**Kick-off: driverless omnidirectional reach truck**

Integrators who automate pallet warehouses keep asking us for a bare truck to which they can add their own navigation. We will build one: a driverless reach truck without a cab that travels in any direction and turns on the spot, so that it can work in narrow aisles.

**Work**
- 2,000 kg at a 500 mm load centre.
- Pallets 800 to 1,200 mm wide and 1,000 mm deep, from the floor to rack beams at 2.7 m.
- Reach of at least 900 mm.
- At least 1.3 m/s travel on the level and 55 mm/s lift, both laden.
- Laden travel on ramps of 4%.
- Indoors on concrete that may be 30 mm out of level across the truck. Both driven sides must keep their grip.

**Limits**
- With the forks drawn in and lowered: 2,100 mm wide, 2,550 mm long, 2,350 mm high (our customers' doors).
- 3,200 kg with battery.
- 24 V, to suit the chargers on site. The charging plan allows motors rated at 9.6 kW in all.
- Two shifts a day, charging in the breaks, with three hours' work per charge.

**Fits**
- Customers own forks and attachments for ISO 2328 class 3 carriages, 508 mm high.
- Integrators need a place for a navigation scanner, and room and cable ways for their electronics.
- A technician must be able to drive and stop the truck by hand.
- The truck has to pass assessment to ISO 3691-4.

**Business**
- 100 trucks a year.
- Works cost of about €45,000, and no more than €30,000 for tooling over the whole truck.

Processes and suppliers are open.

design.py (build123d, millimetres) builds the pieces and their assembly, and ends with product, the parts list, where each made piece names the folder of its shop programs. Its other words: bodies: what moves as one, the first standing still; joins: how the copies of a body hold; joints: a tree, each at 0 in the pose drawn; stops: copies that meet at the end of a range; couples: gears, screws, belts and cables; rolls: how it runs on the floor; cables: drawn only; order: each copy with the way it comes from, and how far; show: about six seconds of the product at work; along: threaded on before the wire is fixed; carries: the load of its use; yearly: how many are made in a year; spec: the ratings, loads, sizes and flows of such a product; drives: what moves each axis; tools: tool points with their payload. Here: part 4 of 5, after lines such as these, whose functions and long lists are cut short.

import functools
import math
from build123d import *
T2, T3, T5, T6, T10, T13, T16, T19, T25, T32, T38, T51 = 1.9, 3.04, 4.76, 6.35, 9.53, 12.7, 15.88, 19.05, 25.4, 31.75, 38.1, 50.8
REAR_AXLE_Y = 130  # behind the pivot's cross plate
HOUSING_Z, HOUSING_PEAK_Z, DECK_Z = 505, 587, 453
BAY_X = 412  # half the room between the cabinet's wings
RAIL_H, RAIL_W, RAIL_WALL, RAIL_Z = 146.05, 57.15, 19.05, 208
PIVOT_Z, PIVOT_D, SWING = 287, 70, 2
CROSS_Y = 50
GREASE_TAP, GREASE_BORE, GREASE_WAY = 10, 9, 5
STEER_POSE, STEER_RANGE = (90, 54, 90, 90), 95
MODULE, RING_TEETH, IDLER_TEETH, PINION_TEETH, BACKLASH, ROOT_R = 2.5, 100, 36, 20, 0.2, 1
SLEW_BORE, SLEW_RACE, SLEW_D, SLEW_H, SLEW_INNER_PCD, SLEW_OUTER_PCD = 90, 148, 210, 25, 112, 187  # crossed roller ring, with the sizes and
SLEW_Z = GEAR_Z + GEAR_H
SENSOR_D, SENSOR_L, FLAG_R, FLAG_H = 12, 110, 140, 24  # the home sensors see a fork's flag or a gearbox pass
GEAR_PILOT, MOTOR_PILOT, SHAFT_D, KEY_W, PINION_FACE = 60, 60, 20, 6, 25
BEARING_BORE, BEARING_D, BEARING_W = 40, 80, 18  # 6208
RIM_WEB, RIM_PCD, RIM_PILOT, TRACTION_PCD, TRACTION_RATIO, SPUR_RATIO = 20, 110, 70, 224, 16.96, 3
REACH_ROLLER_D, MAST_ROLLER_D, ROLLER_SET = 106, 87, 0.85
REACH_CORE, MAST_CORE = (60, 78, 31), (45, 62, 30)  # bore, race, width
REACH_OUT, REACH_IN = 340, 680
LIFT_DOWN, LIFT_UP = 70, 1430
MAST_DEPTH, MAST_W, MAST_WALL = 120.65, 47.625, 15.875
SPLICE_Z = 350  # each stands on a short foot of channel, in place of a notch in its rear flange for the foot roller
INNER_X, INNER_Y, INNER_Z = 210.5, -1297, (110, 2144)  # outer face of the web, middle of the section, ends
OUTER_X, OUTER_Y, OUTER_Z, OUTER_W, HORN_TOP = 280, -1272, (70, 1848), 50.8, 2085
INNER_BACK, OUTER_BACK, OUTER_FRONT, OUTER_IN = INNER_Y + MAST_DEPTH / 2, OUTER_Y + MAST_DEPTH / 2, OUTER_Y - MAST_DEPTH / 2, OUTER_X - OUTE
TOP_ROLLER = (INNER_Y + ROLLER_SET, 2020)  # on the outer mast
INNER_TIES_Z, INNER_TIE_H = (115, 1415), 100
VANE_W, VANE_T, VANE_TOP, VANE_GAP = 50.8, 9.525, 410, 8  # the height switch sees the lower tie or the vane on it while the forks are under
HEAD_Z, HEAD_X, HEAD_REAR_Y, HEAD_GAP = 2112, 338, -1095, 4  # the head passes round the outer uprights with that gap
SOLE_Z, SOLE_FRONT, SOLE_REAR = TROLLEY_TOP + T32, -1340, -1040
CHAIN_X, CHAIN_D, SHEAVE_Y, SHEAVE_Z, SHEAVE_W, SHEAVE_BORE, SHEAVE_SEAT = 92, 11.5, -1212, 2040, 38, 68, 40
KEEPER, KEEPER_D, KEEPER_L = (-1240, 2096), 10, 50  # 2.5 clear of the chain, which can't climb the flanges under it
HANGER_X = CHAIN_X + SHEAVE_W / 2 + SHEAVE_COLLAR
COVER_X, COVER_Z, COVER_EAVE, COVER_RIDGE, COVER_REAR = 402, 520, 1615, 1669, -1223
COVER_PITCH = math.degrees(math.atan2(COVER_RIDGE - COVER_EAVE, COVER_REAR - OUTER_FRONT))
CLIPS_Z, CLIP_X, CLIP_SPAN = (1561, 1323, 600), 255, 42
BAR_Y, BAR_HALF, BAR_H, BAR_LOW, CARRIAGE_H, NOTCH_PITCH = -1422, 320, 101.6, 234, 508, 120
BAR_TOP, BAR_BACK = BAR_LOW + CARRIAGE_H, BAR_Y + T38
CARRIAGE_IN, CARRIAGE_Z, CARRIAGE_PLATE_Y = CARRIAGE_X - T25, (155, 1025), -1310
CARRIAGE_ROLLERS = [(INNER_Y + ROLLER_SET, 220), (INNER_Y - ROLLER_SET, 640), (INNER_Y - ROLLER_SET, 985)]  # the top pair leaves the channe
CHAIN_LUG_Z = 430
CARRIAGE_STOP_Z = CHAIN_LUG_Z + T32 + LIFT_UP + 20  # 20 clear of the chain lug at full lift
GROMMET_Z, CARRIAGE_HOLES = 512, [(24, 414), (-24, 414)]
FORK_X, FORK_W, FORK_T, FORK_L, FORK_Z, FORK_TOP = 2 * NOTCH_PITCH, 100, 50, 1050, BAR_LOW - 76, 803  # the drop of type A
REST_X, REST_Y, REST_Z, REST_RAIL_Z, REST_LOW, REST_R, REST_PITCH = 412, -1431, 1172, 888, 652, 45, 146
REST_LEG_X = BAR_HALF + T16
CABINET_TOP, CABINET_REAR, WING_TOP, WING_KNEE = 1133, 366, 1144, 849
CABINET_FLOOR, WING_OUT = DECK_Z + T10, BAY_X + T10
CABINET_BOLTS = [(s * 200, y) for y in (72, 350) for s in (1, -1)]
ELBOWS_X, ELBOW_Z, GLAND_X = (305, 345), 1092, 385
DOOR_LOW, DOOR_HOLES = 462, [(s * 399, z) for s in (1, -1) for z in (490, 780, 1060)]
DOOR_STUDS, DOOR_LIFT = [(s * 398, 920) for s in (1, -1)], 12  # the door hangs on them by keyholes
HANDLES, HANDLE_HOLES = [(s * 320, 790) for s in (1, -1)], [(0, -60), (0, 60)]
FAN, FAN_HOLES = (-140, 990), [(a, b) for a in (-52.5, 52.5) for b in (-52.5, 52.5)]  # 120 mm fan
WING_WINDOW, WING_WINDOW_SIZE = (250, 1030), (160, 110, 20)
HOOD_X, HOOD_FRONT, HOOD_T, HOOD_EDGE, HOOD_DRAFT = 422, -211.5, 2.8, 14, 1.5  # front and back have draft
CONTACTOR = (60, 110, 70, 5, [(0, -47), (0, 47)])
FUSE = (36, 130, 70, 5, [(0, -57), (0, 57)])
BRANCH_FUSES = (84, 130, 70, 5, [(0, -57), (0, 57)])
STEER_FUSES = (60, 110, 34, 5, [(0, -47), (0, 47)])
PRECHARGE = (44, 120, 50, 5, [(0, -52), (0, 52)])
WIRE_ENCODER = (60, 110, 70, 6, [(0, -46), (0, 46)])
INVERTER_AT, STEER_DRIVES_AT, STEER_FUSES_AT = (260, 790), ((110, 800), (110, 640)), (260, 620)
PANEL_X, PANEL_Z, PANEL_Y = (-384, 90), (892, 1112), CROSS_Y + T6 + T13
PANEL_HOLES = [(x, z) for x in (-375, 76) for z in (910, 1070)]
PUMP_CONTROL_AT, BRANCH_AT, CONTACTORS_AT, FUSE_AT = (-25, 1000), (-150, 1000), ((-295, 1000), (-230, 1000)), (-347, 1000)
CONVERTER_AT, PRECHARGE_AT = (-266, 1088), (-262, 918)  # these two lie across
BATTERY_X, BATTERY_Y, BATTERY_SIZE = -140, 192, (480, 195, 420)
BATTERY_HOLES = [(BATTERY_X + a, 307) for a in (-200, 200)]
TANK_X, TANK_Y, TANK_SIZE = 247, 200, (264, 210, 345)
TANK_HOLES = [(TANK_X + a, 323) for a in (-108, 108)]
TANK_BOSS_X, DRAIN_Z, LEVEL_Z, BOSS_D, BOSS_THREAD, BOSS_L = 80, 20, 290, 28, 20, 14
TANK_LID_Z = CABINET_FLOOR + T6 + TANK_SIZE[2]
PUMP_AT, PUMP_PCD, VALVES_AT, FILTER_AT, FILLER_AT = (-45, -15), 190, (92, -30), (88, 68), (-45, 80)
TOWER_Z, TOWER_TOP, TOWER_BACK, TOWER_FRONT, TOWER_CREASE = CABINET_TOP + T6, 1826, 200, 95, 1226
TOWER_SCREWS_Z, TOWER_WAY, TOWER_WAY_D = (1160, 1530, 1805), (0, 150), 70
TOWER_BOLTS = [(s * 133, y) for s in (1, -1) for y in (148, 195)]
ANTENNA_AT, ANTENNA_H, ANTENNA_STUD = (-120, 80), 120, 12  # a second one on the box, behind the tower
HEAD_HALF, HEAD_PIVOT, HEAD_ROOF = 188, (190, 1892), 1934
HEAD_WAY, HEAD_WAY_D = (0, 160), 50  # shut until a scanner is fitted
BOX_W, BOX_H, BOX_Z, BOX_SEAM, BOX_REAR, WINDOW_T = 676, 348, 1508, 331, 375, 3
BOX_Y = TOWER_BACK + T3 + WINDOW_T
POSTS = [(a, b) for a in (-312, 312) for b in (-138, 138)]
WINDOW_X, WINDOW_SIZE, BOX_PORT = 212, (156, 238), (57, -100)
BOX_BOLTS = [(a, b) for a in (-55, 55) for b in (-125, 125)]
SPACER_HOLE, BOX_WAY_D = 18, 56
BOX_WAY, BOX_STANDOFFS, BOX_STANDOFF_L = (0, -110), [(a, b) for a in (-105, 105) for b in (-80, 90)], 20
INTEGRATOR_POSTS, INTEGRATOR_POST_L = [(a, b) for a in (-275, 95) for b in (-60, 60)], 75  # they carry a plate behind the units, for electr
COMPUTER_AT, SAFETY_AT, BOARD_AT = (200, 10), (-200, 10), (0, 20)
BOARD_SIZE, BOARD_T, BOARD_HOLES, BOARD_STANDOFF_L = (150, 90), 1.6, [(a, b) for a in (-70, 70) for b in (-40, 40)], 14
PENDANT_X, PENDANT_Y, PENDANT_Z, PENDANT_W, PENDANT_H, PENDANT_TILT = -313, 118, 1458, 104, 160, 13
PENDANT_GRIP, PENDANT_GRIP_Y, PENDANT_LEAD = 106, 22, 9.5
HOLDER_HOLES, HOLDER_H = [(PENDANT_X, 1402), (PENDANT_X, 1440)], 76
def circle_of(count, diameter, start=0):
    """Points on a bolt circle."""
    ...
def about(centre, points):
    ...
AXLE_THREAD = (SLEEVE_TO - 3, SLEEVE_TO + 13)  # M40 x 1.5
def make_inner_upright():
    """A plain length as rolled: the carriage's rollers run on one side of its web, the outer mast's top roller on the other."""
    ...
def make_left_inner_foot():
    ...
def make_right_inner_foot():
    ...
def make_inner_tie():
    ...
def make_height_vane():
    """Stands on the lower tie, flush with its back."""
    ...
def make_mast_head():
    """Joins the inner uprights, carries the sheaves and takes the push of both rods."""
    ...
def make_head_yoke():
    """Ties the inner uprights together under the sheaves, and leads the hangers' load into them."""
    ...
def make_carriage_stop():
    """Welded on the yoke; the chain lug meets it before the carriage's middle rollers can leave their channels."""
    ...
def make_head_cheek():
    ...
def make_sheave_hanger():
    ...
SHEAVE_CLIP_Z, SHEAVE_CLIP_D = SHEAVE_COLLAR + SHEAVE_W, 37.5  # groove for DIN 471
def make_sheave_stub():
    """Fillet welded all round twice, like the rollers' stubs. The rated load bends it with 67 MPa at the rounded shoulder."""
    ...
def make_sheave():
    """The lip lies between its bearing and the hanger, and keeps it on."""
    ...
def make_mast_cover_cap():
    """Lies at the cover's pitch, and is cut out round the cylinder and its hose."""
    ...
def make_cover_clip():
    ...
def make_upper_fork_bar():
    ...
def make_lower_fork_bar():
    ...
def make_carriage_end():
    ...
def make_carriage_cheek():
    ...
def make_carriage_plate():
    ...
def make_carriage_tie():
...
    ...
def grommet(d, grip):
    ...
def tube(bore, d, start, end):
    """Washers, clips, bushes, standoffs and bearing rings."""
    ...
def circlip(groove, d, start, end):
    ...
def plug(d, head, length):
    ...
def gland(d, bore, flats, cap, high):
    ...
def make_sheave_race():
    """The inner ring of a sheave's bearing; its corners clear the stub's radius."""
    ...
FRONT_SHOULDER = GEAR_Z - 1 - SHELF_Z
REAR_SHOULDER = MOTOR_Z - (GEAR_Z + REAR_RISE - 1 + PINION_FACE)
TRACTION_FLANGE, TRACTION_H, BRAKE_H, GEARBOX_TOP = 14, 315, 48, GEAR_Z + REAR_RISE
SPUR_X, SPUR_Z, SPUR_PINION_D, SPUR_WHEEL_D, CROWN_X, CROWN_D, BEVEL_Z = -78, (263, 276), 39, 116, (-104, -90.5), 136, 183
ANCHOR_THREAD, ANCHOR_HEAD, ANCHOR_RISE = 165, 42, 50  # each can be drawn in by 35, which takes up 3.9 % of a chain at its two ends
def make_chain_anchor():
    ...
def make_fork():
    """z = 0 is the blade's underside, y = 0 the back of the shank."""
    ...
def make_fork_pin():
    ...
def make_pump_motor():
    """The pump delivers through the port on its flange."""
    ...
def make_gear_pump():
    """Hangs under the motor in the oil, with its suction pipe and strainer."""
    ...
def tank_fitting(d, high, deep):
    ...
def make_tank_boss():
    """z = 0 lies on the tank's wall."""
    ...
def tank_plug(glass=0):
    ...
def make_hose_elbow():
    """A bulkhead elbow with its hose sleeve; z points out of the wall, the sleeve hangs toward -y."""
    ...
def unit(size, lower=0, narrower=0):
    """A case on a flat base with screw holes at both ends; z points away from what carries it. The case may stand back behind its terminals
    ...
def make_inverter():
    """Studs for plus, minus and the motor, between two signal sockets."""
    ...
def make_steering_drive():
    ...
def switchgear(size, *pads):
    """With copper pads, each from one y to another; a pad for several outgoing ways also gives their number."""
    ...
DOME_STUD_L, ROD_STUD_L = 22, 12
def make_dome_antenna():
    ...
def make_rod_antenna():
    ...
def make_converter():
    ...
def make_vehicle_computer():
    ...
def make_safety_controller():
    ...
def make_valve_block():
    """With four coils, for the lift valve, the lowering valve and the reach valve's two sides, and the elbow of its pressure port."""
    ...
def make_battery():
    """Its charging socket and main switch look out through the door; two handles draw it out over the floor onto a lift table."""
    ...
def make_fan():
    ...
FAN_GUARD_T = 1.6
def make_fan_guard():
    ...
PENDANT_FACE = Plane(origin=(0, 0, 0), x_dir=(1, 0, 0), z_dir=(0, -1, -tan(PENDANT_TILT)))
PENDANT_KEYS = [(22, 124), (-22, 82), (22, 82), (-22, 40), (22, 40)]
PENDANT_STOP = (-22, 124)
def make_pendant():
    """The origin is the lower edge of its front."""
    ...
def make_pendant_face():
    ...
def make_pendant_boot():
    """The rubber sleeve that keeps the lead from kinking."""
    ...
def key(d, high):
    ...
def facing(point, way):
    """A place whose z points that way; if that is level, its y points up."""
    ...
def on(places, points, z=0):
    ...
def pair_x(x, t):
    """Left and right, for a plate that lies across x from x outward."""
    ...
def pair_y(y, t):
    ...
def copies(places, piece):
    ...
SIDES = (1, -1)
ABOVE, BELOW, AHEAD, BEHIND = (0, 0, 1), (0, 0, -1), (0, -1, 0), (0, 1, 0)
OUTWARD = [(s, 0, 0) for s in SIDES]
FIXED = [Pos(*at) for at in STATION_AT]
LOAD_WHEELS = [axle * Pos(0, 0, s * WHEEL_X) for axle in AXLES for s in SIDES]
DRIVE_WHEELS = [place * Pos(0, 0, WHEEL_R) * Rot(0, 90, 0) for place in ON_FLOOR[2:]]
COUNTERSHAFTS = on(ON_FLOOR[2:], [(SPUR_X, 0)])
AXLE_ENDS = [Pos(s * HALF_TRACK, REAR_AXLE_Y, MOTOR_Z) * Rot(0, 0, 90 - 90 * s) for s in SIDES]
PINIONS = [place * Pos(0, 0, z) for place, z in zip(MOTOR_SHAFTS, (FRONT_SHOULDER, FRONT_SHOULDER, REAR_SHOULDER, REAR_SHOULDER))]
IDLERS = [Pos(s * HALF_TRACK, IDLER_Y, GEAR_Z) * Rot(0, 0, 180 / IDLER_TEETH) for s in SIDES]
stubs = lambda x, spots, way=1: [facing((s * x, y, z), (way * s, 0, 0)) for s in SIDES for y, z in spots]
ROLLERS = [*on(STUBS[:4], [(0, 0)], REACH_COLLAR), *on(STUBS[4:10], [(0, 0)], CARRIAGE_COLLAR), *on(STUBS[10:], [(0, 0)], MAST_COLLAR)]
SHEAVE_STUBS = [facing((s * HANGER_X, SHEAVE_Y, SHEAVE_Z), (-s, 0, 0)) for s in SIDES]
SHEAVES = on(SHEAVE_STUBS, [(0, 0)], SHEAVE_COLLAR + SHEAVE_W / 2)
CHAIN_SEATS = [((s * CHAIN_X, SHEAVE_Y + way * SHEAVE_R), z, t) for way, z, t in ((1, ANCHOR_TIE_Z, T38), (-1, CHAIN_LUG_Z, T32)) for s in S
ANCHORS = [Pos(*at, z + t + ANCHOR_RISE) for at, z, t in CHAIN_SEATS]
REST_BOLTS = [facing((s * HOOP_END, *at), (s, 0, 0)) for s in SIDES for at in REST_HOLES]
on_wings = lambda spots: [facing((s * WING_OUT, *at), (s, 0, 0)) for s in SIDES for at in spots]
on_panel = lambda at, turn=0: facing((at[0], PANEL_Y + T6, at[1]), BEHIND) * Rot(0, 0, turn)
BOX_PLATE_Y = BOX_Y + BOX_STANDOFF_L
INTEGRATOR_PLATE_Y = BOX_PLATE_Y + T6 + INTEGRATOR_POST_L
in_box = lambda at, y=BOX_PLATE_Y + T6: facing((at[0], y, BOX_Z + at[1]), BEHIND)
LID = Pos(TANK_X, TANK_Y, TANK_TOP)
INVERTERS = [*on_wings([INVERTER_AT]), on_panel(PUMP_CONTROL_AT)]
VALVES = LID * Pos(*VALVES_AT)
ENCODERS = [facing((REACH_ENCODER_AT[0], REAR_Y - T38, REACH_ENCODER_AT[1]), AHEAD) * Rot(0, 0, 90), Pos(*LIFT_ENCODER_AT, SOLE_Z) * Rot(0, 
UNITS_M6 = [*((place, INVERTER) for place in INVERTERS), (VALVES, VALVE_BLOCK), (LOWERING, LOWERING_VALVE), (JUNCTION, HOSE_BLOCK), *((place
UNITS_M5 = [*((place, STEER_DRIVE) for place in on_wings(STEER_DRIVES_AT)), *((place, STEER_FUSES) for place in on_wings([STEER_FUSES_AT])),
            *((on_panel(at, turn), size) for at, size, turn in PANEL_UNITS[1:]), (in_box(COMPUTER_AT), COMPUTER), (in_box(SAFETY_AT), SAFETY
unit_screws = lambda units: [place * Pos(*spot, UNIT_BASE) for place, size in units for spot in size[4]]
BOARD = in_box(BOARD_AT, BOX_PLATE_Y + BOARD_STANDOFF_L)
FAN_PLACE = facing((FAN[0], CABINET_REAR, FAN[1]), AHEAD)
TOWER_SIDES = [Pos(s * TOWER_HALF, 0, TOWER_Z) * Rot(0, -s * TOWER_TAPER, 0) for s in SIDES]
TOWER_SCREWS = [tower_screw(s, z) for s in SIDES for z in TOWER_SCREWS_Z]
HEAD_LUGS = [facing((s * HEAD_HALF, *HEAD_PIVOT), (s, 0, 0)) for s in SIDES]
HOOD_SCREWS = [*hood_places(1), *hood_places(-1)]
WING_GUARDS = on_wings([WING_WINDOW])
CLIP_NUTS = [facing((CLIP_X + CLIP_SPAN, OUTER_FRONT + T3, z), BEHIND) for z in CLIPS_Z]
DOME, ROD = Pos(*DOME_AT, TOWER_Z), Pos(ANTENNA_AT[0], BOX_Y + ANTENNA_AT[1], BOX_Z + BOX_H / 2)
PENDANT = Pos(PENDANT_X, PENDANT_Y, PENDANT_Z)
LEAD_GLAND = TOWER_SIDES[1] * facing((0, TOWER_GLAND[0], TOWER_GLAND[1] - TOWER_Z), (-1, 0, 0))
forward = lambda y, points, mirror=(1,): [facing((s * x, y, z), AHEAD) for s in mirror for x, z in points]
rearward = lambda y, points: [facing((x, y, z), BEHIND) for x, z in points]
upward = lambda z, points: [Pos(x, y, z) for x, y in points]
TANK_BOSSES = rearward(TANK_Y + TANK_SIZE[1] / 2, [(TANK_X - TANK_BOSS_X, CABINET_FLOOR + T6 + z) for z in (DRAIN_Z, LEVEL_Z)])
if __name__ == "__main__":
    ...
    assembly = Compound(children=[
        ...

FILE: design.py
        Pos(0, OUTER_FRONT + T3 + 0.2, COVER_EAVE + 1) * Rot(COVER_PITCH, 0, 0) * make_mast_cover_cap(),  # Mast cover cap-1
        *copies([Pos(CLIP_X, OUTER_FRONT, z) for z in CLIPS_Z], make_cover_clip()),  # Cover clip
        *copies(forward(OUTER_FRONT - T6, [(CLIP_X + a, z) for z in CLIPS_Z for a in (0, CLIP_SPAN)]), screw("ISO7380", 6, 16)),  # Clip screw
        *copies(CLIP_NUTS, make_clinch_nut()),  # Clip nut
        *copies([Pos(s * (INNER_X - MAST_WALL / 2), INNER_Y, SPLICE_Z) for s in SIDES], make_inner_upright()),  # Inner upright
        Pos(INNER_X, INNER_Y, INNER_Z[0]) * make_left_inner_foot(),  # Left inner foot-1
        Pos(-INNER_X, INNER_Y, INNER_Z[0]) * Rot(0, 0, 180) * make_right_inner_foot(),  # Right inner foot-1
        *copies([Pos(0, INNER_BACK, z) for z in INNER_TIES_Z], make_inner_tie()),  # Inner tie
        Pos(0, INNER_BACK + T19 - VANE_T, INNER_TIES_Z[0] + INNER_TIE_H) * make_height_vane(),  # Height vane-1
        Pos(0, 0, HEAD_Z) * make_mast_head(),  # Mast head-1
        Pos(0, INNER_BACK, 0) * make_head_yoke(),  # Head yoke-1
        Pos(0, 0, CARRIAGE_STOP_Z) * make_carriage_stop(),  # Carriage stop-1
        *copies(pair_x(HEAD_X, T10), make_head_cheek()),  # Head cheek
        *copies(pair_x(HANGER_X, T25), make_sheave_hanger()),  # Sheave hanger
        *copies(SHEAVE_STUBS, make_sheave_stub()),  # Sheave stub
        *copies(SHEAVES, make_sheave_race()),  # Sheave bearing inner ring
        *copies(SHEAVES, tube(54.2, SHEAVE_BORE, -SHEAVE_W / 2, SHEAVE_W / 2)),  # Sheave bearing outer ring
        *copies(SHEAVES, make_sheave()),  # Sheave
        *copies(on(SHEAVE_STUBS, [(0, 0)], SHEAVE_CLIP_Z), circlip(SHEAVE_CLIP_D, 47.5, 0.1, 1.85)),  # Sheave clip
        *copies(stubs(HANGER_X, [KEEPER], -1), shoulder_screw(8, 13, KEEPER_D, KEEPER_L, 16, 7)),  # Chain keeper
        *copies(ANCHORS, make_chain_anchor()),  # Chain anchor
        *copies([Pos(*at, height) for at, z, t in CHAIN_SEATS for height in (z + t, z - HEXAGON[16][2], z - 2 * HEXAGON[16][2])], nut(16)),  # Anchor nut

        Pos(0, BAR_Y, BAR_TOP) * make_upper_fork_bar(),  # Upper fork bar-1
        Pos(0, BAR_Y, BAR_LOW) * Rot(0, 180, 0) * make_lower_fork_bar(),  # Lower fork bar-1
        *copies(pair_x(BAR_HALF, T16), make_carriage_end()),  # Carriage end
        *copies(pair_x(CARRIAGE_IN, T25), make_carriage_cheek()),  # Carriage cheek
        Pos(0, CARRIAGE_PLATE_Y, 0) * make_carriage_plate(),  # Carriage plate-1
        Pos(0, BAR_BACK, 0) * make_carriage_tie(),  # Carriage tie-1
        Pos(0, 0, CHAIN_LUG_Z) * make_chain_lug(),  # Chain lug-1
        facing((0, CARRIAGE_PLATE_Y, GROMMET_Z), AHEAD) * plug(33, 50, 12),  # Blind grommet-1
        *copies(forward(CARRIAGE_PLATE_Y, CARRIAGE_HOLES), screw("ISO7380", 6, 10)),  # Carriage screw
        *copies([Pos(s * FORK_X, BAR_Y, FORK_Z) for s in SIDES], make_fork()),  # Fork
        *copies([Pos(s * FORK_X, BAR_Y + 11, BAR_TOP - 11) for s in SIDES], make_fork_pin()),  # Fork pin
        Pos(0, REST_Y, 0) * make_backrest_hoop(),  # Backrest hoop-1
        Pos(HOOP_T - REST_X, REST_Y, REST_RAIL_Z + HOOP_T / 2) * Rot(0, 90, 0) * make_backrest_rail(),  # Backrest rail-1
        *copies([Pos(k * REST_PITCH, REST_Y, REST_RAIL_Z + HOOP_T) for k in range(-2, 3)], make_backrest_bar()),  # Backrest bar
        Pos(HOOP_T - REST_X, REST_Y, 805) * Rot(0, 90, 0) * make_backrest_stay(),  # Backrest stay-1
        *copies(pair_x(REST_LEG_X, T10), make_backrest_leg()),  # Backrest leg
        *copies(REST_BOLTS, tube(13, 24, 0, 2.5)),  # Backrest washer
        *copies(on(REST_BOLTS, [(0, 0)], 2.5), screw("ISO4017", 12, 25)),  # Backrest bolt

        make_cabinet_shell(),  # Cabinet shell-1
        Pos(0, 0, DECK_Z) * make_cabinet_floor(),  # Cabinet floor-1
        *copies(pair_x(BAY_X, T10), make_wing()),  # Wing
        *copies(pair_y(CABINET_REAR - T6, T6), make_door_post()),  # Door post
        *copies([Pos(x, CROSS_Y + T6, 0) for x, _ in PANEL_HOLES[::2]], make_panel_rail()),  # Panel rail
        *copies([*on(HOOD_SCREWS, [(0, 0)], -HOOD_T), *TOWER_SCREWS], make_lug()),  # Lug
        *copies(upward(CABINET_FLOOR, CABINET_BOLTS[:2]), tube(10.5, 23, 0, 4)),  # Cabinet washer
        *copies(upward(CABINET_FLOOR + 4, CABINET_BOLTS[:2]), screw("ISO4017", 10, 25)),  # Cabinet bolt
        *copies(upward(CABINET_FLOOR, CABINET_BOLTS[2:]), screw("ISO10642", 10, 25)),  # Sill screw
        *copies(rearward(CABINET_REAR, DOOR_STUDS), shoulder_screw(6, 9, 8, 4, 13, 3.1)),  # Door stud
        Pos(0, CABINET_REAR, 0) * make_door(),  # Door-1
        *copies(rearward(CABINET_REAR + T3, DOOR_HOLES), screw("ISO7380", 6, 10)),  # Door screw
        *copies(rearward(CABINET_REAR + T3, HANDLES), make_door_handle()),  # Door handle
        *copies(on(forward(CABINET_REAR, HANDLES), HANDLE_HOLES), screw("ISO7380", 6, 12)),  # Handle screw
        FAN_PLACE * make_fan(),  # Fan-1
        FAN_PLACE * Pos(0, 0, 25) * make_fan_guard(),  # Fan guard-1
        *copies(rearward(CABINET_REAR + T3, about(FAN, FAN_HOLES)), screw("ISO7380", 4, 35)),  # Fan screw
        *copies(on([FAN_PLACE], FAN_HOLES, 25 + FAN_GUARD_T), locknut(4)),  # Fan nut
        *copies(WING_GUARDS, edge_guard(*WING_WINDOW_SIZE, T10)),  # Wing edge guard
        make_left_hood(),  # Left hood-1
        make_right_hood(),  # Right hood-1
        *copies(HOOD_SCREWS, tube(6.4, 18, 0, 1.6)),  # Hood washer
        *copies(on(HOOD_SCREWS, [(0, 0)], 1.6), screw("ISO7380", 6, 12)),  # Hood screw
        *copies(forward(CROSS_Y, [(x, ELBOW_Z) for x in ELBOWS_X]), make_hose_elbow()),  # Hose elbow
        *copies(rearward(CROSS_Y + T6, [(x, ELBOW_Z) for x in ELBOWS_X]), thin_nut(16, 8)),  # Elbow nut
        facing((GLAND_X, CROSS_Y, ELBOW_Z), AHEAD) * gland(12, 7, 15, 16.7, 22),  # Cable gland-1

        Pos(BATTERY_X, BATTERY_Y, CABINET_FLOOR) * make_battery(),  # Battery-1
        *copies(upward(CABINET_FLOOR + T6, [*BATTERY_HOLES, *TANK_HOLES]), screw("ISO4017", 8, 25)),  # Floor bolt
        Pos(TANK_X, TANK_Y, CABINET_FLOOR) * make_tank_base(),  # Tank base-1
        Pos(TANK_X, TANK_Y, CABINET_FLOOR + T6) * make_tank_wall(),  # Tank wall-1
        Pos(TANK_X, TANK_Y, CABINET_FLOOR + T6) * Rot(0, 0, 180) * make_tank_rear_wall(),  # Tank rear wall-1
        *copies(TANK_BOSSES, make_tank_boss()),  # Tank boss
        TANK_BOSSES[0] * Pos(0, 0, BOSS_L) * tank_plug(),  # Drain plug-1
        TANK_BOSSES[1] * Pos(0, 0, BOSS_L) * tank_plug(glass=15),  # Sight glass-1
        Pos(TANK_X, TANK_Y, TANK_LID_Z) * make_tank_lid(),  # Tank lid-1
        LID * Pos(*PUMP_AT) * make_pump_motor(),  # Pump motor-1
        LID * Pos(*PUMP_AT) * make_gear_pump(),  # Gear pump-1
        *copies(on([LID * Pos(*PUMP_AT)], circle_of(4, PUMP_PCD, 45), 12), screw("ISO4762", 8, 22)),  # Pump screw
        VALVES * make_valve_block(),  # Valve block-1
        LID * Pos(*FILTER_AT) * tank_fitting(56, 62, 160),  # Return filter-1
        LID * Pos(*FILLER_AT) * tank_fitting(34, 36, 60),  # Filler cap-1
        Pos(0, PANEL_Y, 0) * make_controller_plate(),  # Controller plate-1
        *copies(rearward(PANEL_Y + T6, PANEL_HOLES), screw("ISO4762", 6, 16)),  # Plate screw
        *copies(INVERTERS, make_inverter()),  # Inverter
        *copies(on_wings(STEER_DRIVES_AT), make_steering_drive()),  # Steering drive
        *copies(on_wings([STEER_FUSES_AT]), switchgear(STEER_FUSES, (14, 34), (-34, -14, 2))),  # Steering fuses
        *copies(map(on_panel, CONTACTORS_AT), switchgear(CONTACTOR, (16, 36), (-32, -6))),  # Contactor
        on_panel(FUSE_AT) * switchgear(FUSE, (-12, 40), (-42, -18)),  # Main fuse-1
        on_panel(BRANCH_AT) * switchgear(BRANCH_FUSES, (16, 36), (-36, -4, 3)),  # Branch fuses-1
        on_panel(PRECHARGE_AT, 90) * unit(PRECHARGE),  # Precharge unit-1
        on_panel(CONVERTER_AT, 90) * make_converter(),  # Converter-1
        *copies(ENCODERS, unit(WIRE_ENCODER)),  # Wire encoder
        *copies(unit_screws(UNITS_M6), screw("ISO4762", 6, 12)),  # Large unit screw
        *copies(unit_screws(UNITS_M5), screw("ISO4762", 5, 10)),  # Small unit screw

        Pos(0, 0, CABINET_TOP) * make_tower_foot(),  # Tower foot-1
        *copies(upward(TOWER_Z, TOWER_BOLTS), screw("ISO4017", 8, 25)),  # Tower bolt
        *copies([Pos(x, 0, CABINET_TOP - T6 - T10) for x, _ in TOWER_BOLTS[::2]], make_tower_pad()),  # Tower pad
        Pos(*TOWER_WAY, TOWER_Z) * grommet(TOWER_WAY_D, 2 * T6),  # Tower grommet-1
        DOME * make_dome_antenna(),  # Dome antenna-1
        ROD * make_rod_antenna(),  # Rod antenna-1
        *copies([place * Pos(0, 0, -grip - 6) for place, grip in ((DOME, 2 * T6), (ROD, T2))], thin_nut(ANTENNA_STUD, 6)),  # Antenna nut
        Pos(0, TOWER_BACK - T6, 0) * make_tower_back(),  # Tower back-1

        TOWER_SIDES[0] * make_left_tower_side(),  # Left tower side-1
        TOWER_SIDES[1] * make_right_tower_side(),  # Right tower side-1
        LEAD_GLAND * gland(16, 10, 19, 21.3, 25),  # Lead gland-1
        make_tower_cover(),  # Tower cover-1
        *copies(on(TOWER_SCREWS, [(0, 0)], T2), screw("ISO7380", 6, 10)),  # Tower screw
        Pos(0, 0, TOWER_TOP) * make_head_base(),  # Head base-1
        Pos(*HEAD_WAY, TOWER_TOP + T5) * plug(HEAD_WAY_D + 1, 62, 8),  # Head grommet-1
        *copies(pair_x(HEAD_HALF, T6), make_head_side()),  # Head side
        make_head_cover(),  # Head cover-1
        *copies(HEAD_LUGS, make_head_lug()),  # Head lug
        *copies(on(HEAD_LUGS, [(0, 0)], T6), tube(6.4, 18, 0, 1.6)),  # Head washer
        *copies(on(HEAD_LUGS, [(0, 0)], T6 + 1.6), screw("ISO4762", 6, 16)),  # Head screw
        Pos(0, TOWER_BACK, BOX_Z) * make_box_bezel(),  # Box bezel-1
        Pos(0, TOWER_BACK + T3, BOX_Z) * make_box_window(),  # Box window-1
        *copies([in_box(at, TOWER_BACK + T3) for at in BOX_SCREWS], tube(6.4, 17, 0, WINDOW_T)),  # Window spacer
        in_box(BOX_WAY, BOX_Y + T2) * grommet(BOX_WAY_D, BOX_Y + T2 + T6 - TOWER_BACK),  # Way grommet-1
        Pos(0, BOX_Y, BOX_Z) * make_control_box(),  # Control box-1
        facing((BOX_W / 2, BOX_Y + BOX_PORT[0], BOX_Z + BOX_PORT[1]), OUTWARD[0]) * plug(41, 52, 6),  # Box grommet-1
        Pos(0, BOX_REAR, BOX_Z) * Rot(0, 0, 180) * make_box_lid(),  # Box lid-1
        facing((0, BOX_REAR - T2, BOX_Z), AHEAD) * make_lid_gasket(),  # Lid gasket-1
        *copies([in_box(at, BOX_Y + T2) for at in POSTS], make_box_post()),  # Box post
        *copies(forward(TOWER_BACK, about((0, BOX_Z), POSTS)), screw("ISO4762", 6, 20)),  # Bezel screw
        *copies(rearward(BOX_REAR, about((0, BOX_Z), POSTS)), screw("ISO7380", 6, 12)),  # Lid screw
        *copies([in_box(at, BOX_Y + T2) for at in BOX_BOLTS], screw("ISO4762", 6, 16)),  # Box screw
        *copies([in_box(at, BOX_Y) for at in BOX_STANDOFFS], tube(5, 7.1, 0, BOX_STANDOFF_L)),  # Plate standoff
        Pos(0, BOX_PLATE_Y, BOX_Z) * make_box_plate(),  # Box plate-1
        *copies([in_box(at) for at in BOX_STANDOFFS], screw("ISO4762", 5, 16)),  # Box plate screw
        in_box(COMPUTER_AT) * make_vehicle_computer(),  # Vehicle computer-1
        in_box(SAFETY_AT) * make_safety_controller(),  # Safety controller-1
        *copies(on([in_box(BOARD_AT, BOX_PLATE_Y)], BOARD_HOLES), tube(3, 4.2, 0, BOARD_STANDOFF_L)),  # Board standoff
        BOARD * make_interface_board(),  # Interface board-1
        *copies([in_box(at) for at in INTEGRATOR_POSTS], make_integrator_post()),  # Integrator post
        *copies(forward(BOX_PLATE_Y, about((0, BOX_Z), INTEGRATOR_POSTS)), screw("ISO4762", 6, 16)),  # Integrator post screw
        Pos(0, INTEGRATOR_PLATE_Y, BOX_Z) * make_integrator_plate(),  # Integrator plate-1
        *copies(rearward(INTEGRATOR_PLATE_Y + T5, about((0, BOX_Z), INTEGRATOR_POSTS)), screw("ISO7380", 6, 16)),  # Integrator plate screw
        *copies(on([BOARD], BOARD_HOLES, BOARD_T), screw("ISO4762", 3, 8)),  # Board screw
        Pos(PENDANT_X, TOWER_BACK, PENDANT_Z) * make_pendant_holder(),  # Pendant holder-1
        *copies(forward(TOWER_BACK - T3, HOLDER_HOLES), screw("ISO7380", 6, 20)),  # Holder screw
        *copies(rearward(BOX_Y + T2, HOLDER_HOLES), locknut(6)),  # Holder nut
        PENDANT * make_pendant(),  # Pendant-1
        PENDANT * make_pendant_face(),  # Pendant face-1
        *copies(on([PENDANT * PENDANT_FACE.location], PENDANT_KEYS), key(24, 10)),  # Pendant key
        PENDANT * PENDANT_FACE.location * Pos(*PENDANT_STOP) * key(30, 22),  # Stop button-1
        PENDANT * PENDANT_FACE.location * Pos(*PENDANT_STOP) * tube(24, 41, 1, 9),  # Stop collar-1
        PENDANT * Pos(0, PENDANT_GRIP_Y, -PENDANT_GRIP) * make_pendant_boot(),  # Pendant boot-1
    ])


# ---------------------------------------------------------------- product

YELLOW, BLUE, BLACK, BRIGHT = "#e8cd2e paint", "#435d7c paint", "#1d1f24 paint", "steel"
S355, S235, DC01, CRMO, CASE = "structural steel S355", "mild steel S235", "steel DC01", "alloy steel 42CrMo4", "case-hardening steel 16MnCr5"


def made(material, finish, *names):
    return {name: {"folder": name.lower().replace(" ", "_"), "material": material, "finish": finish} for name in names}


def bought(what, material, finish, grams, **more):
    return {"bought": what, "material": material, "finish": finish, "grams": grams, **more}


def standard(what, *names, **more):
    return {name: {"bought": what, **more} for name in names}


def thread(male, d, pitch, start, end):
    return {"male": male, "d": d, "pitch": pitch, "from": list(start), "to": list(end)}


def tapped(points, d, pitch, start, end):
    return [thread(False, d, pitch, (*p, start), (*p, end)) for p in points]


def ids(name, *numbers):
    """Copies by number; a pair (first, last) stands for a run."""
    return [f"{name}-{k}" for n in numbers for k in (range(n[0], n[1] + 1) if isinstance(n, tuple) else [n])]


def share(name, n, each):
    """The n-th lot of so many copies."""
    return ids(name, ((n - 1) * each + 1, n * each))


def each(n, *names):
    return [f"{name}-{n}" for name in names]


def joined(how, first, *others):
    return [[first, other, how] for other in others]


def spot(place, *point):
    return [round(v, 3) for v in (place * Pos(*point)).position]


def axis(place):
    return [round(v, 6) for v in Plane(place).z_dir]


def put(names, way=None, travel=60, **more):
    names = [names] if isinstance(names, str) else list(names)
    return {"put": names, **({"from": list(way), "travel": travel} if way else {}), **more}


def group(name, steps, way=None, travel=60, **more):
    return [{"group": name, "steps": steps}, put("@" + name, way, travel, **more)]


def back(way):
    return [-v for v in way]


HAND = {1: "Left", 2: "Right"}
STATION = {1: "front left", 2: "front right", 3: "rear left", 4: "rear right"}
SLEWING = "crossed roller slewing bearing 90 x 210 x 25, sealed, outer ring tapped 8 x M8"
FRONT_DRIVE = "DC servo motor 24 V 400 W with right-angle 60:1 gear head and absolute encoder"
REAR_DRIVE = "DC servo motor 24 V 400 W with in-line 60:1 gear head and absolute encoder"
TRACTION = "AC traction motor 24 V 2.5 kW with splined shaft, 30 N m spring-applied brake and two-channel safety speed encoder"
GEARBOX = "vertical drive gearbox 16.96:1, spur and bevel, with splined input, tapered roller hub and seal"
REACH_RAM = "double-acting hydraulic cylinder 50/32 x 1020, 20 MPa, with spherical eyes, piped ports and cushions"
LIFT_RAM = "single-acting hydraulic lift cylinder 45/32 x 1500, 20 MPa, with hose rupture valve"
POWER_PACK = "AC pump motor 24 V 3 kW with 5 cm3 gear pump, suction strainer, flange seal and pressure port"
REACH_BEARING, MAST_BEARING = (f"combined roller bearing {size[0]} x {d}, graded in diameter, side roller set by an eccentric" for size, d in ((REACH_CORE, REACH_ROLLER_D), (MAST_CORE, MAST_ROLLER_D)))
PENDANT_UNIT = "pendant control 24 V with five keys and two-channel emergency stop button"

pieces = {
    **made(S355, YELLOW, "Deck", "Cross plate", "Bay side", "Rear wall", "Housing front", "Housing gusset", "Bumper", "Front floor tie", "Rear floor tie", "Reach rail", "Leg keel", "Leg floor", "Arch post", "Arch wall", "Leg bulkhead",
           "Steering shelf", "Shelf rib", "Nose doubler", "Nose seat", "Ram bracket", "Rail end plate", "Axle web", "Axle hub", "Axle knee", "Axle plate"),
    **made(S235, YELLOW, "Left housing wall", "Right housing wall", "Left leg skin", "Right leg skin", "Left nose", "Right nose", "Belly cover", "Leg hatch"),
    **made(S355, BLUE, "Pivot cap", "Fork crown", "Fork cheek", "Home flag", "Trolley side", "Trolley deck", "Trolley web", "Trolley rib", "Ram lug", "Left outer upright", "Right outer upright", "Left mast horn", "Right mast horn", "Mast sole", "Mast gusset",
           "Middle tie", "Top tie", "Middle tie cheek", "Top tie cheek", "Anchor tie", "Left inner foot", "Right inner foot", "Inner tie", "Height vane", "Mast head", "Head yoke", "Carriage stop", "Head cheek", "Sheave hanger",
           "Upper fork bar", "Lower fork bar", "Carriage end", "Carriage cheek", "Carriage plate", "Carriage tie", "Chain lug", "Roller stub", "Short roller stub", "Mast stub", "Sheave stub"),
    **made(S235, BLUE, "Valve cover", "Barrel pad", "Mast cover", "Mast cover cap", "Backrest hoop", "Backrest rail", "Backrest bar", "Backrest stay", "Backrest leg", "Cabinet shell", "Cabinet floor", "Wing",
           "Door post", "Panel rail", "Tower pad", "Lug", "Door", "Tower foot", "Tower back", "Left tower side", "Right tower side", "Head base", "Head side", "Head cover", "Head lug", "Box bezel"),
    **made(DC01, BLUE, "Tower cover", "Control box", "Box lid"),
    **made(S235, BLACK, "Tank base", "Tank wall", "Tank rear wall", "Tank lid"),
    **made(S355, BLACK, "Wheel hub", "Drive rim"),
    **made(CASE, "blackened steel", "Idler", "Pinion"),
    **made("steel C45", "blackened steel", "Sheave", "Wheel spacer", "Axle sleeve"),
    **made(CRMO, "blackened steel", "Ring gear", "Pivot pin", "Idler pin"),
    **made(S235, "zinc steel", "Cover clip"),
    **made(S235, "#f08a1d paint", "Pendant holder"),
    **made("phosphor bronze", "bronze", "Pivot bush"),
    **made("aluminium 5052-H32", "aluminium", "Controller plate", "Box plate", "Integrator plate"),
    **made("aluminium 6061-T6", "aluminium", "Box post", "Integrator post"),
    **made("ABS", "#23262f plastic", "Left hood", "Right hood"),
    **made("acrylic", "#3a3d44 plastic", "Box window"),
    **made("FR4", "green", "Interface board"),
    "Wheel axle": {"folder": "wheel_axle", "material": CRMO, "finish": "zinc steel", "threads": [thread(True, BEARING_BORE, 1.5, *((0, 0, z) for z in AXLE_THREAD))]},
    **standard("ISO7380 M6x12", "Belly screw", "Valve cover screw", "Lid screw", "Handle screw", finish="zinc steel"),
    **standard("ISO7380 M6x12", "Hood screw", finish="blackened steel"),
    **{name: bought("large washer ISO 7093 6.4 x 18 x 1.6", "steel", "blackened steel", 3) for name in ("Hood washer", "Head washer")},
    **standard("ISO7380 M6x16", "Hatch screw", finish="blackened steel"),
    **standard("ISO7380 M6x16", "Clip screw", "Integrator plate screw", finish="zinc steel"),
    **standard("ISO7380 M6x10", "Tower screw", "Door screw", finish="zinc steel"),
    **standard("ISO7380 M6x10", "Carriage screw", finish=BLUE),
    **standard("ISO7380 M6x20", "Holder screw", "Arch screw"),
    **standard("ISO7380 M4x35", "Fan screw", finish="zinc steel"),
    **standard("ISO4017 M8x25", "Tower bolt", "Floor bolt"),
    **standard("ISO4017 M10x25", "Cabinet bolt"),
    **standard("ISO4017 M10x20", "End plate bolt", finish=YELLOW),
    **standard("ISO4017 M12x25", "Backrest bolt", finish="zinc steel"),
    **standard("ISO7089 M12", "Backrest washer", finish="zinc steel"),
    **standard("ISO4017 M12x35", "Wheel bolt"),
    **standard("ISO4017 M16x55", "Mast bolt"),
    **standard("ISO4017 M20x30", "Blanking bolt", finish=YELLOW),
    **standard("ISO10642 M8x30", "Front ring screw", finish=YELLOW),
    **standard("ISO10642 M8x45", "Rear ring screw"),
    **standard("ISO10642 M10x25", "Carrier screw", finish=YELLOW),
    **standard("ISO10642 M10x25", "Sill screw"),
    **standard("ISO10642 M10x50", "Barrel foot screw"),
    **standard("ISO10642 M10x70", "Rod screw"),
    **standard("ISO4762 M3x8", "Board screw"),
    **standard("ISO4762 M5x10", "Small unit screw"),
    **standard("ISO4762 M5x16", "Box plate screw"),
    **standard("ISO4762 M6x12", "Large unit screw", "Saddle screw"),
    **standard("ISO4762 M6x16", "Plate screw", "Head screw", "Box screw", "Integrator post screw", finish="zinc steel"),
    **standard("ISO4762 M6x20", "Bezel screw", finish="zinc steel"),
    **standard("ISO4762 M8x20", "Pinion screw"),
    **standard("ISO4762 M8x22", "Gearmotor screw", "Pump screw"),
    **standard("ISO4762 M8x25", "Cap screw", finish="zinc steel"),
    **standard("ISO4762 M8x55", "Gear screw"),
    **standard("ISO4762 M10x25", "Idler screw"),
    **standard("ISO4762 M10x35", "Traction screw"),
    **standard("ISO4017 M20x70", "Jack bolt"),
    **standard("ISO2338 10x24", "Gear dowel"),
    **standard("ISO4032 M16", "Anchor nut", finish="blackened steel"),
    **standard("ISO4035 M16x1.5", "Elbow nut"),
    **standard("ISO10511 M4", "Fan nut"),
    **standard("ISO7040 M6", "Holder nut"),
    **standard("ISO4032 M20", "Jack nut"),
    **standard("ISO4035 M12x1", "Sensor nut", "Antenna nut"),
    **standard("CLINCH M6", "Clip nut"),
    "Chain keeper": bought("shoulder screw ISO 7379 10 x 50, M8", "steel", BRIGHT, 46, threads=[thread(True, 8, 1.25, (0, 0, 0), (0, 0, -13))]),
    "Door stud": bought("shoulder screw 8 x 4, M6, low head", "steel", "zinc steel", 6, threads=[thread(True, 6, 1, (0, 0, 0), (0, 0, -9))]),
    "Door handle": bought("bow handle 120, tapped M6", "aluminium", "black plastic", 95, threads=tapped(HANDLE_HOLES, 6, 1, 0, 12)),
    "Ram pin": bought("headed clevis pin 20 x 60, grooved for a circlip", "steel", "zinc steel", 170),
    "Ram clip": bought("circlip DIN 471 20", "spring steel", "blackened steel", 1.3, flexible=True),
    "Pivot shim": bought("shim ring DIN 988 70 x 90 x 2", "steel", BRIGHT, 39),
    "Window spacer": bought("thick washer DIN 7349 6.4 x 17 x 3", "steel", "zinc steel", 5),
    "Grease nipple": bought("grease nipple DIN 71412 A M10 x 1", "steel", "blackened steel", 6, threads=[thread(True, GREASE_TAP, 1, (0, 0, 0), (0, 0, -5.5))]),
    **standard("STANDOFF M5x20", "Plate standoff"),
    **standard("STANDOFF M3x14", "Board standoff"),
    **standard("GLAND M12", "Cable gland", finish="black plastic"),
    **standard("GLAND M16", "Lead gland", finish="black plastic"),
    "Seat plug": bought("sealing plug 45", "TPE", "#eedc6a plastic", 20),
    "Blind grommet": bought("blind grommet 32", "rubber", "black rubber", 15),
    "Box grommet": bought("blind grommet 40", "rubber", "black rubber", 15),
    "Head grommet": bought("blind grommet 50", "rubber", "black rubber", 18),
    "Lid gasket": bought("self-adhesive EPDM foam strip 12 x 16, cut to length", "foam", "black rubber", 60),
    "Tower grommet": bought("open grommet 70", "rubber", "black rubber", 14),
    "Way grommet": bought("open grommet 56", "rubber", "black rubber", 12),
    "Wing edge guard": bought("edge guard for 10 mm plate, cut to length", "rubber", "black rubber", 24),
    "Slewing outer ring": bought(SLEWING, "steel", BRIGHT, 3200, threads=tapped(circle_of(8, SLEW_OUTER_PCD, 22.5), 8, 1.25, SLEW_H, 0)),
    "Slewing inner ring": bought(SLEWING, "steel", BRIGHT, 1750),
    "Idler bush": bought("oil-filled sintered bronze bush ISO 2795 25 x 30 x 20", "sintered bronze", "bronze", 35),
    "Idler clip": bought("circlip DIN 471 25", "spring steel", "blackened steel", 2, flexible=True),
    "Sheave clip": bought("circlip DIN 471 40", "spring steel", "blackened steel", 6, flexible=True),
    **{name: bought("thick washer DIN 6340 10.5", "steel", BRIGHT, 10) for name in ("Idler washer", "Cabinet washer")},
    "Pinion washer": bought("shaft end washer 8.4 x 28 x 3", "steel", BRIGHT, 13),
    "Wheel shim": bought("support washer DIN 988 S40 x 50 x 2.5", "steel", BRIGHT, 14),
    "Axle nut": bought("slotted locknut KM8, M40 x 1.5, self-locking", "steel", "zinc steel", 85, threads=[thread(False, BEARING_BORE, 1.5, (0, 0, 0), (0, 0, 9))]),
    "Front gearmotor": bought(FRONT_DRIVE, "aluminium", BLACK, 7600),
    "Front gearmotor shaft": bought(FRONT_DRIVE, "steel", BRIGHT, 400, threads=tapped([(0, 0)], 8, 1.25, FRONT_SHOULDER + 24, FRONT_SHOULDER + 5)),
    "Rear gearmotor": bought(REAR_DRIVE, "aluminium", "aluminium", 6400),
    "Rear gearmotor shaft": bought(REAR_DRIVE, "steel", BRIGHT, 600, threads=tapped([(0, 0)], 8, 1.25, REAR_SHOULDER + 24, REAR_SHOULDER + 5)),
    "Wheel bearing inner ring": bought("ball bearing 6208-2RS, 40 x 80 x 18", "steel", BRIGHT, 150),
    "Wheel bearing outer ring": bought("ball bearing 6208-2RS, 40 x 80 x 18", "steel", BRIGHT, 220),
    "Sheave bearing inner ring": bought("sheave roller bearing SL04 5008, 40 x 68 x 38, sealed", "steel", BRIGHT, 230),
    "Sheave bearing outer ring": bought("sheave roller bearing SL04 5008, 40 x 68 x 38, sealed", "steel", BRIGHT, 300),
    "Load tyre": bought("polyurethane press-on tyre 254 x 65", "TPU", "#e2b92c plastic", 1250),
    "Load tyre band": bought("polyurethane press-on tyre 254 x 65", "steel", BLACK, 1900),
    "Drive tyre": bought("polyurethane press-on tyre 254 x 102", "TPU", "#e2b92c plastic", 2000),
    "Drive tyre band": bought("polyurethane press-on tyre 254 x 102", "steel", BLACK, 3000),
    "Drive gearbox": bought(GEARBOX, "cast iron", BLACK, 25000, threads=tapped(circle_of(6, SLEW_INNER_PCD), 8, 1.25, GEARBOX_TOP, GEARBOX_TOP - 16)),
    "Gearbox input": bought(GEARBOX, "steel", BRIGHT, 400),
    "Gearbox countershaft": bought(GEARBOX, "steel", BRIGHT, 1350),
    "Gearbox hub": bought(GEARBOX, "steel", BRIGHT, 5800, threads=tapped(circle_of(5, RIM_PCD), 12, 1.75, -RIM_WEB / 2, -26)),
    "Traction coupling": bought("floating coupling sleeve 36 x 60, splined ISO 14 6 x 21 x 25, hardened and greased, 120 N m", "steel", "blackened steel", 280),
    "Traction motor": bought(TRACTION, "steel", BLACK, 22000),
    "Traction rotor": bought(TRACTION, "steel", BRIGHT, 11000),
    "Traction brake": bought(TRACTION, "steel", BRIGHT, 4200),
    "Reach barrel": bought(REACH_RAM, "steel", BLACK, 9400),
    "Reach rod": bought(REACH_RAM, "steel", "chrome", 7400),
    "Reach roller core": bought(REACH_BEARING, "steel", BRIGHT, 580),
    "Reach roller": bought(REACH_BEARING, "steel", "blackened steel", 960),
    "Mast roller core": bought(MAST_BEARING, "steel", BRIGHT, 450),
    "Mast roller": bought(MAST_BEARING, "steel", "blackened steel", 670),
    "Lift barrel": bought(LIFT_RAM, "steel", BLUE, 9800, threads=tapped([(0, 0)], 10, 1.5, SOLE_Z, SOLE_Z + 24)),
    "Lift rod": bought(LIFT_RAM, "steel", "chrome", 10400, threads=tapped([(0, 0)], 10, 1.5, HEAD_Z, HEAD_Z - 24)),
    "Saddle clamp": bought("pipe saddle clamp 52", "steel", "zinc steel", 100),
    "Lowering valve": bought("flow control lowering valve with tee, G3/8", "steel", BRIGHT, 2000),
    "Hose block": bought("hose and cable junction block, G3/8", "aluminium", "aluminium", 480),
    "Chain anchor": bought("anchor bolt M16 for leaf chain LH1044", "steel", "blackened steel", 430, threads=[thread(True, 16, 2, (0, 0, 0), (0, 0, -ANCHOR_THREAD))]),
    "Inner upright": bought("hot-rolled mast I section 120.65 x 73 x 15.9, S450J2, 29 kg/m, straightened by the mill and sold cut to length", "structural steel S450", BLUE, 52500),
    "Fork": bought("forged fork 100 x 50 x 1050, ISO 2328 class 3A", "steel", BLACK, 57000),
    "Fork pin": bought("fork locking pin 16", "steel", "zinc steel", 110),
    "Fan": bought("fan 24 V 5 W, 120 x 120 x 25", "PBT", "black plastic", 160),
    "Fan guard": bought("wire finger guard 120", "steel", "zinc steel", 35),
    "Hose elbow": bought("bulkhead elbow M16 x 1.5 with hose sleeve", "steel", "zinc steel", 240, threads=[thread(True, 16, 1.5, (0, 0, 0), (0, 0, -17))]),
    "Battery": bought("lithium iron phosphate battery 24 V 202 Ah with management, protection, thermistors, main switch and charging socket, 400 A lasting and 600 A for 10 s", "steel", BLACK, 70000),
    "Pump motor": bought(POWER_PACK, "steel", BLACK, 19000),
    "Gear pump": bought(POWER_PACK, "aluminium", "aluminium", 2600),
    "Valve block": bought("valve block 24 V with four coils: normally shut 2/2 lift valve, holding valve, normally shut proportional lowering valve and closed-centre 4/3 reach valve; "
                          "relieved at 18 MPa for lift, and for reach at 9.5 MPa on the rod side and 5.5 MPa on the cap side", "aluminium", "aluminium", 2900),
    "Return filter": bought("tank-top return filter 25 micron, M24 x 1.5 with seal", "aluminium", "aluminium", 500, threads=[thread(True, 24, 1.5, (0, 0, 0), (0, 0, -12))]),
    "Filler cap": bought("filler and breather cap with dipstick, M24 x 1.5 with seal", "PA6", "red plastic", 50, threads=[thread(True, 24, 1.5, (0, 0, 0), (0, 0, -12))]),
    "Tank boss": bought("weld-in boss M20 x 1.5", "mild steel S235", BLACK, 35, threads=tapped([(0, 0)], BOSS_THREAD, 1.5, BOSS_L, -T3)),
    "Drain plug": bought("magnetic drain plug M20 x 1.5 with seal", "steel", "zinc steel", 55, threads=[thread(True, BOSS_THREAD, 1.5, (0, 0, 0), (0, 0, -12))]),
    "Sight glass": bought("oil sight glass M20 x 1.5 with seal", "aluminium", "aluminium", 18, threads=[thread(True, BOSS_THREAD, 1.5, (0, 0, 0), (0, 0, -12))]),
    "Inverter": bought("AC motor controller 24 V 375 A with CAN, key input, two-channel safe torque off, and low-side outputs for a brake or four valve coils", "aluminium", "black plastic", 1700),
    "Steering drive": bought("DC servo drive 24 V 50 A with CAN, logic supply and two-channel safe torque off", "aluminium", "aluminium", 450),
    "Contactor": bought("main contactor 24 V 400 A, 800 A for 30 s, with mirror contact", "PBT", "black plastic", 850),
    "Main fuse": bought("slow fuse 400 A in its holder, with four 10 A tap fuses", "PBT", "grey plastic", 300),
    "Branch fuses": bought("fuse block with two fuses of 250 A and one of 200 A", "PBT", "grey plastic", 600),
    "Steering fuses": bought("fuse block with two fuses of 50 A", "PBT", "grey plastic", 150),
    "Precharge unit": bought("force-guided precharge relay 24 V 10 A with break contact and 10 ohm 50 W resistor", "aluminium", "aluminium", 250),
    "Slack switch": bought("roller lever position switch 24 V with positive opening", "PBT", "black plastic", 130),
    **{name: bought("two-channel inductive safety switch 24 V, 40 x 40, 15 mm range, PL e, with terminal chamber", "PBT", "yellow plastic", 220) for name in ("Height switch", "Mast switch")},
    "Dome antenna": bought("screw-mount dome antenna 2.4 and 5 GHz, M12 x 1, with seal and coaxial lead", "ASA", "#2c3a4d plastic", 70, threads=[thread(True, ANTENNA_STUD, 1, (0, 0, 0), (0, 0, -DOME_STUD_L))]),
    "Rod antenna": bought("screw-mount rod antenna 2.4 and 5 GHz, M12 x 1, with seal and coaxial lead", "ASA", "black plastic", 60, threads=[thread(True, ANTENNA_STUD, 1, (0, 0, 0), (0, 0, -ROD_STUD_L))]),
    "Home sensor": bought("inductive sensor 24 V M12 x 1, 8 mm range", "brass", "nickel", 60, threads=[thread(True, SENSOR_D, 1, (0, 0, 6), (0, 0, SENSOR_L))]),
    "Converter": bought("isolated DC converter 24 V to 24 V 150 W", "aluminium", "aluminium", 500),
    "Wire encoder": bought("draw-wire encoder 24 V CANopen, 2 m, with wire extension", "aluminium", "aluminium", 600),
    "Vehicle computer": bought("fanless vehicle computer 24 V 30 W with CAN, and radio with two antenna sockets", "aluminium", "aluminium", 1900),
    "Safety controller": bought("two-channel safety controller 24 V 6 W with speed monitor for two encoders", "PC", "yellow plastic", 600),
    "Pendant": bought(PENDANT_UNIT, "ABS", "#f08a1d plastic", 520),
    "Pendant face": bought(PENDANT_UNIT, "PC", "white plastic", 15),
    "Pendant key": bought(PENDANT_UNIT, "PA6", "black plastic", 10),
    "Stop button": bought(PENDANT_UNIT, "PA6", "red plastic", 25),
    "Stop collar": bought(PENDANT_UNIT, "PA6", "yellow plastic", 6),
    "Pendant boot": bought(PENDANT_UNIT, "rubber", "black rubber", 8),
}

# The screws of each cased unit
inverter_screws = lambda n: share("Large unit screw", n, 4)
VALVE_SCREWS, LOWERING_SCREWS, JUNCTION_SCREWS, REACH_ENCODER_SCREWS, LIFT_ENCODER_SCREWS = (share("Large unit screw", n, 2) for n in range(7, 12))
SLACK_SCREWS, PANEL_SCREWS, BOX_UNIT_SCREWS, HEIGHT_SCREWS, MAST_SWITCH_SCREWS = (ids("Small unit screw", run) for run in ((13, 16), (17, 28), (29, 34), (35, 36), (37, 38)))
roller_name = lambda k: ("Reach roller", k) if k <= 4 else ("Mast roller", k - 4)
core = lambda k: "{} core-{}".format(*roller_name(k))
outer_ring = lambda k: "{}-{}".format(*roller_name(k))
stub = lambda k: f"Roller stub-{k}" if k <= 4 else f"Short roller stub-{k - 4}" if k <= 10 else f"Mast stub-{k - 10}"
ROLLERS_OF = {"trolley": ((1, 2), (3, 4)), "carriage": ((5, 6, 7), (8, 9, 10)), "inner mast": ((11,), (12,)), "outer mast": ((13,), (14,))}  # left, right
carried = lambda body: [name for side in ROLLERS_OF[body] for k in side for name in (stub(k), core(k))]

bodies = {
    "frame": ["Deck-1"],
    "axle": [*each(1, "Axle web", "Axle hub"), *ids("Slewing outer ring", 3, 4), *ids("Home sensor", 3, 4), *ids("Sensor nut", 3, 4), *ids("Rear ring screw", (1, 16)), *ids("Gearmotor screw", (9, 16)), *ids("Traction screw", (1, 8)),
             *(name for n in (1, 2) for name in each(n, "Axle knee", "Axle plate", "Pivot bush", "Pivot shim", "Rear gearmotor", "Traction motor", "Traction brake"))],
    "trolley": [*each(1, "Trolley deck", "Reach rod", "Valve cover", "Lowering valve", "Left outer upright", "Right outer upright", "Left mast horn", "Right mast horn", "Mast sole", "Anchor tie", "Hose block",
                      "Mast cover", "Mast cover cap", "Middle tie", "Top tie"), *each(2, "Ram pin", "Ram clip"), *carried("outer mast"), *SLACK_SCREWS,
                *(name for n in (1, 2) for name in each(n, "Trolley rib", "Ram lug", "Jack bolt", "Jack nut", "Slack switch")),
                *(name for n in (1, 2) for name in each(n, "Trolley side", "Trolley web", "Mast gusset", "Middle tie cheek", "Top tie cheek", "Barrel pad", "Lift barrel", "Barrel foot screw", "Saddle clamp", "Chain anchor")),
                *carried("trolley"), *ids("Valve cover screw", (1, 4)), *ids("Mast bolt", (1, 8)), *ids("Saddle screw", (1, 4)), *ids("Cover clip", (1, 3)), *ids("Clip screw", (1, 6)), *ids("Clip nut", (1, 3)), *ids("Anchor nut", (1, 6)),
                "Wire encoder-2", "Height switch-1", *HEIGHT_SCREWS, "Mast switch-1", *MAST_SWITCH_SCREWS, *LOWERING_SCREWS, *JUNCTION_SCREWS, *LIFT_ENCODER_SCREWS],
    "inner mast": [*each(1, "Left inner foot", "Right inner foot", "Mast head", "Head yoke", "Carriage stop", "Height vane"), *carried("inner mast"),
                   *(name for n in (1, 2) for name in each(n, "Inner upright", "Inner tie", "Head cheek", "Sheave hanger", "Chain keeper", "Sheave stub", "Sheave bearing inner ring", "Sheave clip", "Lift rod", "Rod screw"))],
    "carriage": [*each(1, "Upper fork bar", "Lower fork bar", "Carriage plate", "Carriage tie", "Chain lug", "Blind grommet", "Backrest hoop", "Backrest rail", "Backrest stay"), *carried("carriage"),
                 *(name for n in (1, 2) for name in each(n, "Carriage end", "Carriage cheek", "Fork", "Fork pin", "Backrest leg")),
                 *ids("Backrest bar", (1, 5)), *ids("Backrest washer", (1, 4)), *ids("Backrest bolt", (1, 4)), *ids("Carriage screw", 1, 2), *ids("Chain anchor", 3, 4), *ids("Anchor nut", (7, 12))],
}
joints = [
    {"name": "axle pivot", "type": "hinge", "on": "frame", "moves": "axle", "at": [0, REAR_AXLE_Y, PIVOT_Z], "axis": [0, 1, 0], "range": [-SWING, SWING], "holds_by": "load"},  # the floor sets it
    {"name": "reach", "type": "slide", "on": "frame", "moves": "trolley", "at": [0, OUTER_Y, RAIL_Z], "axis": [0, -1, 0], "range": [-REACH_IN, REACH_OUT]},
    {"name": "mast lift", "type": "slide", "on": "trolley", "moves": "inner mast", "at": [0, OUTER_Y, TOP_ROLLER[1]], "axis": [0, 0, 1], "range": [-LIFT_DOWN, LIFT_UP]},
    {"name": "carriage lift", "type": "slide", "on": "inner mast", "moves": "carriage", "at": [0, INNER_Y, CARRIAGE_ROLLERS[1][1]], "axis": [0, 0, 1], "range": [-LIFT_DOWN, LIFT_UP]},
]
couples = [{"follows": "carriage lift", "drive": "mast lift", "ratio": 1, "cable": True}]
drives = [  # a cylinder has no brake: its shut valves hold it
    {"joint": "reach", "by": ["Reach barrel-1", "Reach rod-1"], "rated": 9400, "peak": 10700, "speed": 120, "brake": True},  # pulling at 8.1 MPa; pushing at the relief valve's 5.5 MPa
    {"joint": "mast lift", "by": ["Lift barrel-1", "Lift rod-1"], "rated": 50800, "peak": 57200, "speed": 50, "brake": True},  # at 16 and 18 MPa; both cylinders push, and it is 32 mm/s laden
]


def hinge(name, parent, members, place, **more):
    """A body that turns about the z of its place, with a joint of the same name."""
    bodies[name] = members
    joints.append({"name": name, "type": "hinge", "on": parent, "moves": name, "at": spot(place, 0, 0, 0), "axis": axis(place), **more})


for body, (left, right) in ROLLERS_OF.items():
    for k in left + right:
        hinge(f"roller {k}", body if body in bodies else "trolley", [outer_ring(k)], ROLLERS[k - 1] * Pos(0, 0, MAST_CORE[2] / 2))
for n in (1, 2):
    hinge(f"sheave {n}", "inner mast", each(n, "Sheave", "Sheave bearing outer ring"), SHEAVES[n - 1])
for k, where in STATION.items():
    front, n = k <= 2, (k - 1) % 2 + 1
    steering, pinion, parent, motor = f"{where} steering", f"{where} pinion", "frame" if front else "axle", "Front gearmotor" if front else "Rear gearmotor"
    below = [*each(n, "Fork crown", "Home flag", "Wheel axle", "Wheel shim", "Axle sleeve", "Axle nut"), *share("Fork cheek", n, 2), *share("Wheel spacer", n, 3), *share("Wheel bearing inner ring", n, 4)] if front else [f"Drive gearbox-{n}"]
    hinge(steering, parent, [*each(k, "Ring gear", "Slewing inner ring", "Gear dowel"), *share("Gear screw", k, 6), *below], FIXED[k - 1] * Pos(0, 0, SLEW_Z),
          range=[-STEER_RANGE - STEER_POSE[k - 1], STEER_RANGE - STEER_POSE[k - 1]])
    hinge(pinion, parent, [*each(k, "Pinion", "Pinion washer", "Pinion screw"), f"{motor} shaft-{n}"], Pos(*spot(PINIONS[k - 1], 0, 0, PINION_FACE / 2)))
    drives.append({"joint": steering, "by": each(n, motor, f"{motor} shaft"), "rated": 300, "peak": 600, "speed": 60})
    if front:
        hinge(f"{where} idler", "frame", each(n, "Idler", "Idler bush"), IDLERS[n - 1])
        couples += [{"follows": f"{where} idler", "drive": steering, "ratio": -RING_TEETH / IDLER_TEETH, "between": each(n, "Idler", "Ring gear")},
                    {"follows": pinion, "drive": f"{where} idler", "ratio": -IDLER_TEETH / PINION_TEETH, "between": each(n, "Pinion", "Idler")}]
        for w in (2 * n - 1, 2 * n):
            hinge(f"load wheel {w}", steering, [*each(w, "Wheel hub", "Load tyre", "Load tyre band"), *share("Wheel bearing outer ring", w, 2)], LOAD_WHEELS[w - 1])
    else:
        wheel, countershaft, rotor = f"{where} wheel", f"{where} countershaft", f"{where} rotor"
        hinge(wheel, steering, [*each(n, "Gearbox hub", "Drive rim", "Drive tyre", "Drive tyre band"), *share("Wheel bolt", n, 5)], DRIVE_WHEELS[n - 1])
        hinge(countershaft, steering, each(n, "Gearbox countershaft"), COUNTERSHAFTS[n - 1] * Pos(0, 0, SPUR_Z[0]))
        hinge(rotor, "axle", each(n, "Traction rotor", "Traction coupling", "Gearbox input"), AXLE_ENDS[n - 1])
        couples += [{"follows": pinion, "drive": steering, "ratio": -RING_TEETH / PINION_TEETH, "between": each(k, "Pinion", "Ring gear")},
                    {"follows": countershaft, "drive": wheel, "ratio": TRACTION_RATIO / SPUR_RATIO, "between": each(n, "Gearbox countershaft", "Gearbox hub"), "unit": True},
                    {"follows": rotor, "drive": countershaft, "ratio": -SPUR_RATIO, "between": each(n, "Gearbox input", "Gearbox countershaft"), "unit": True}]
        drives.append({"joint": wheel, "by": each(n, "Traction motor", "Traction rotor"), "rated": 200, "peak": 500, "speed": 677, "brake": True, "with": steering})
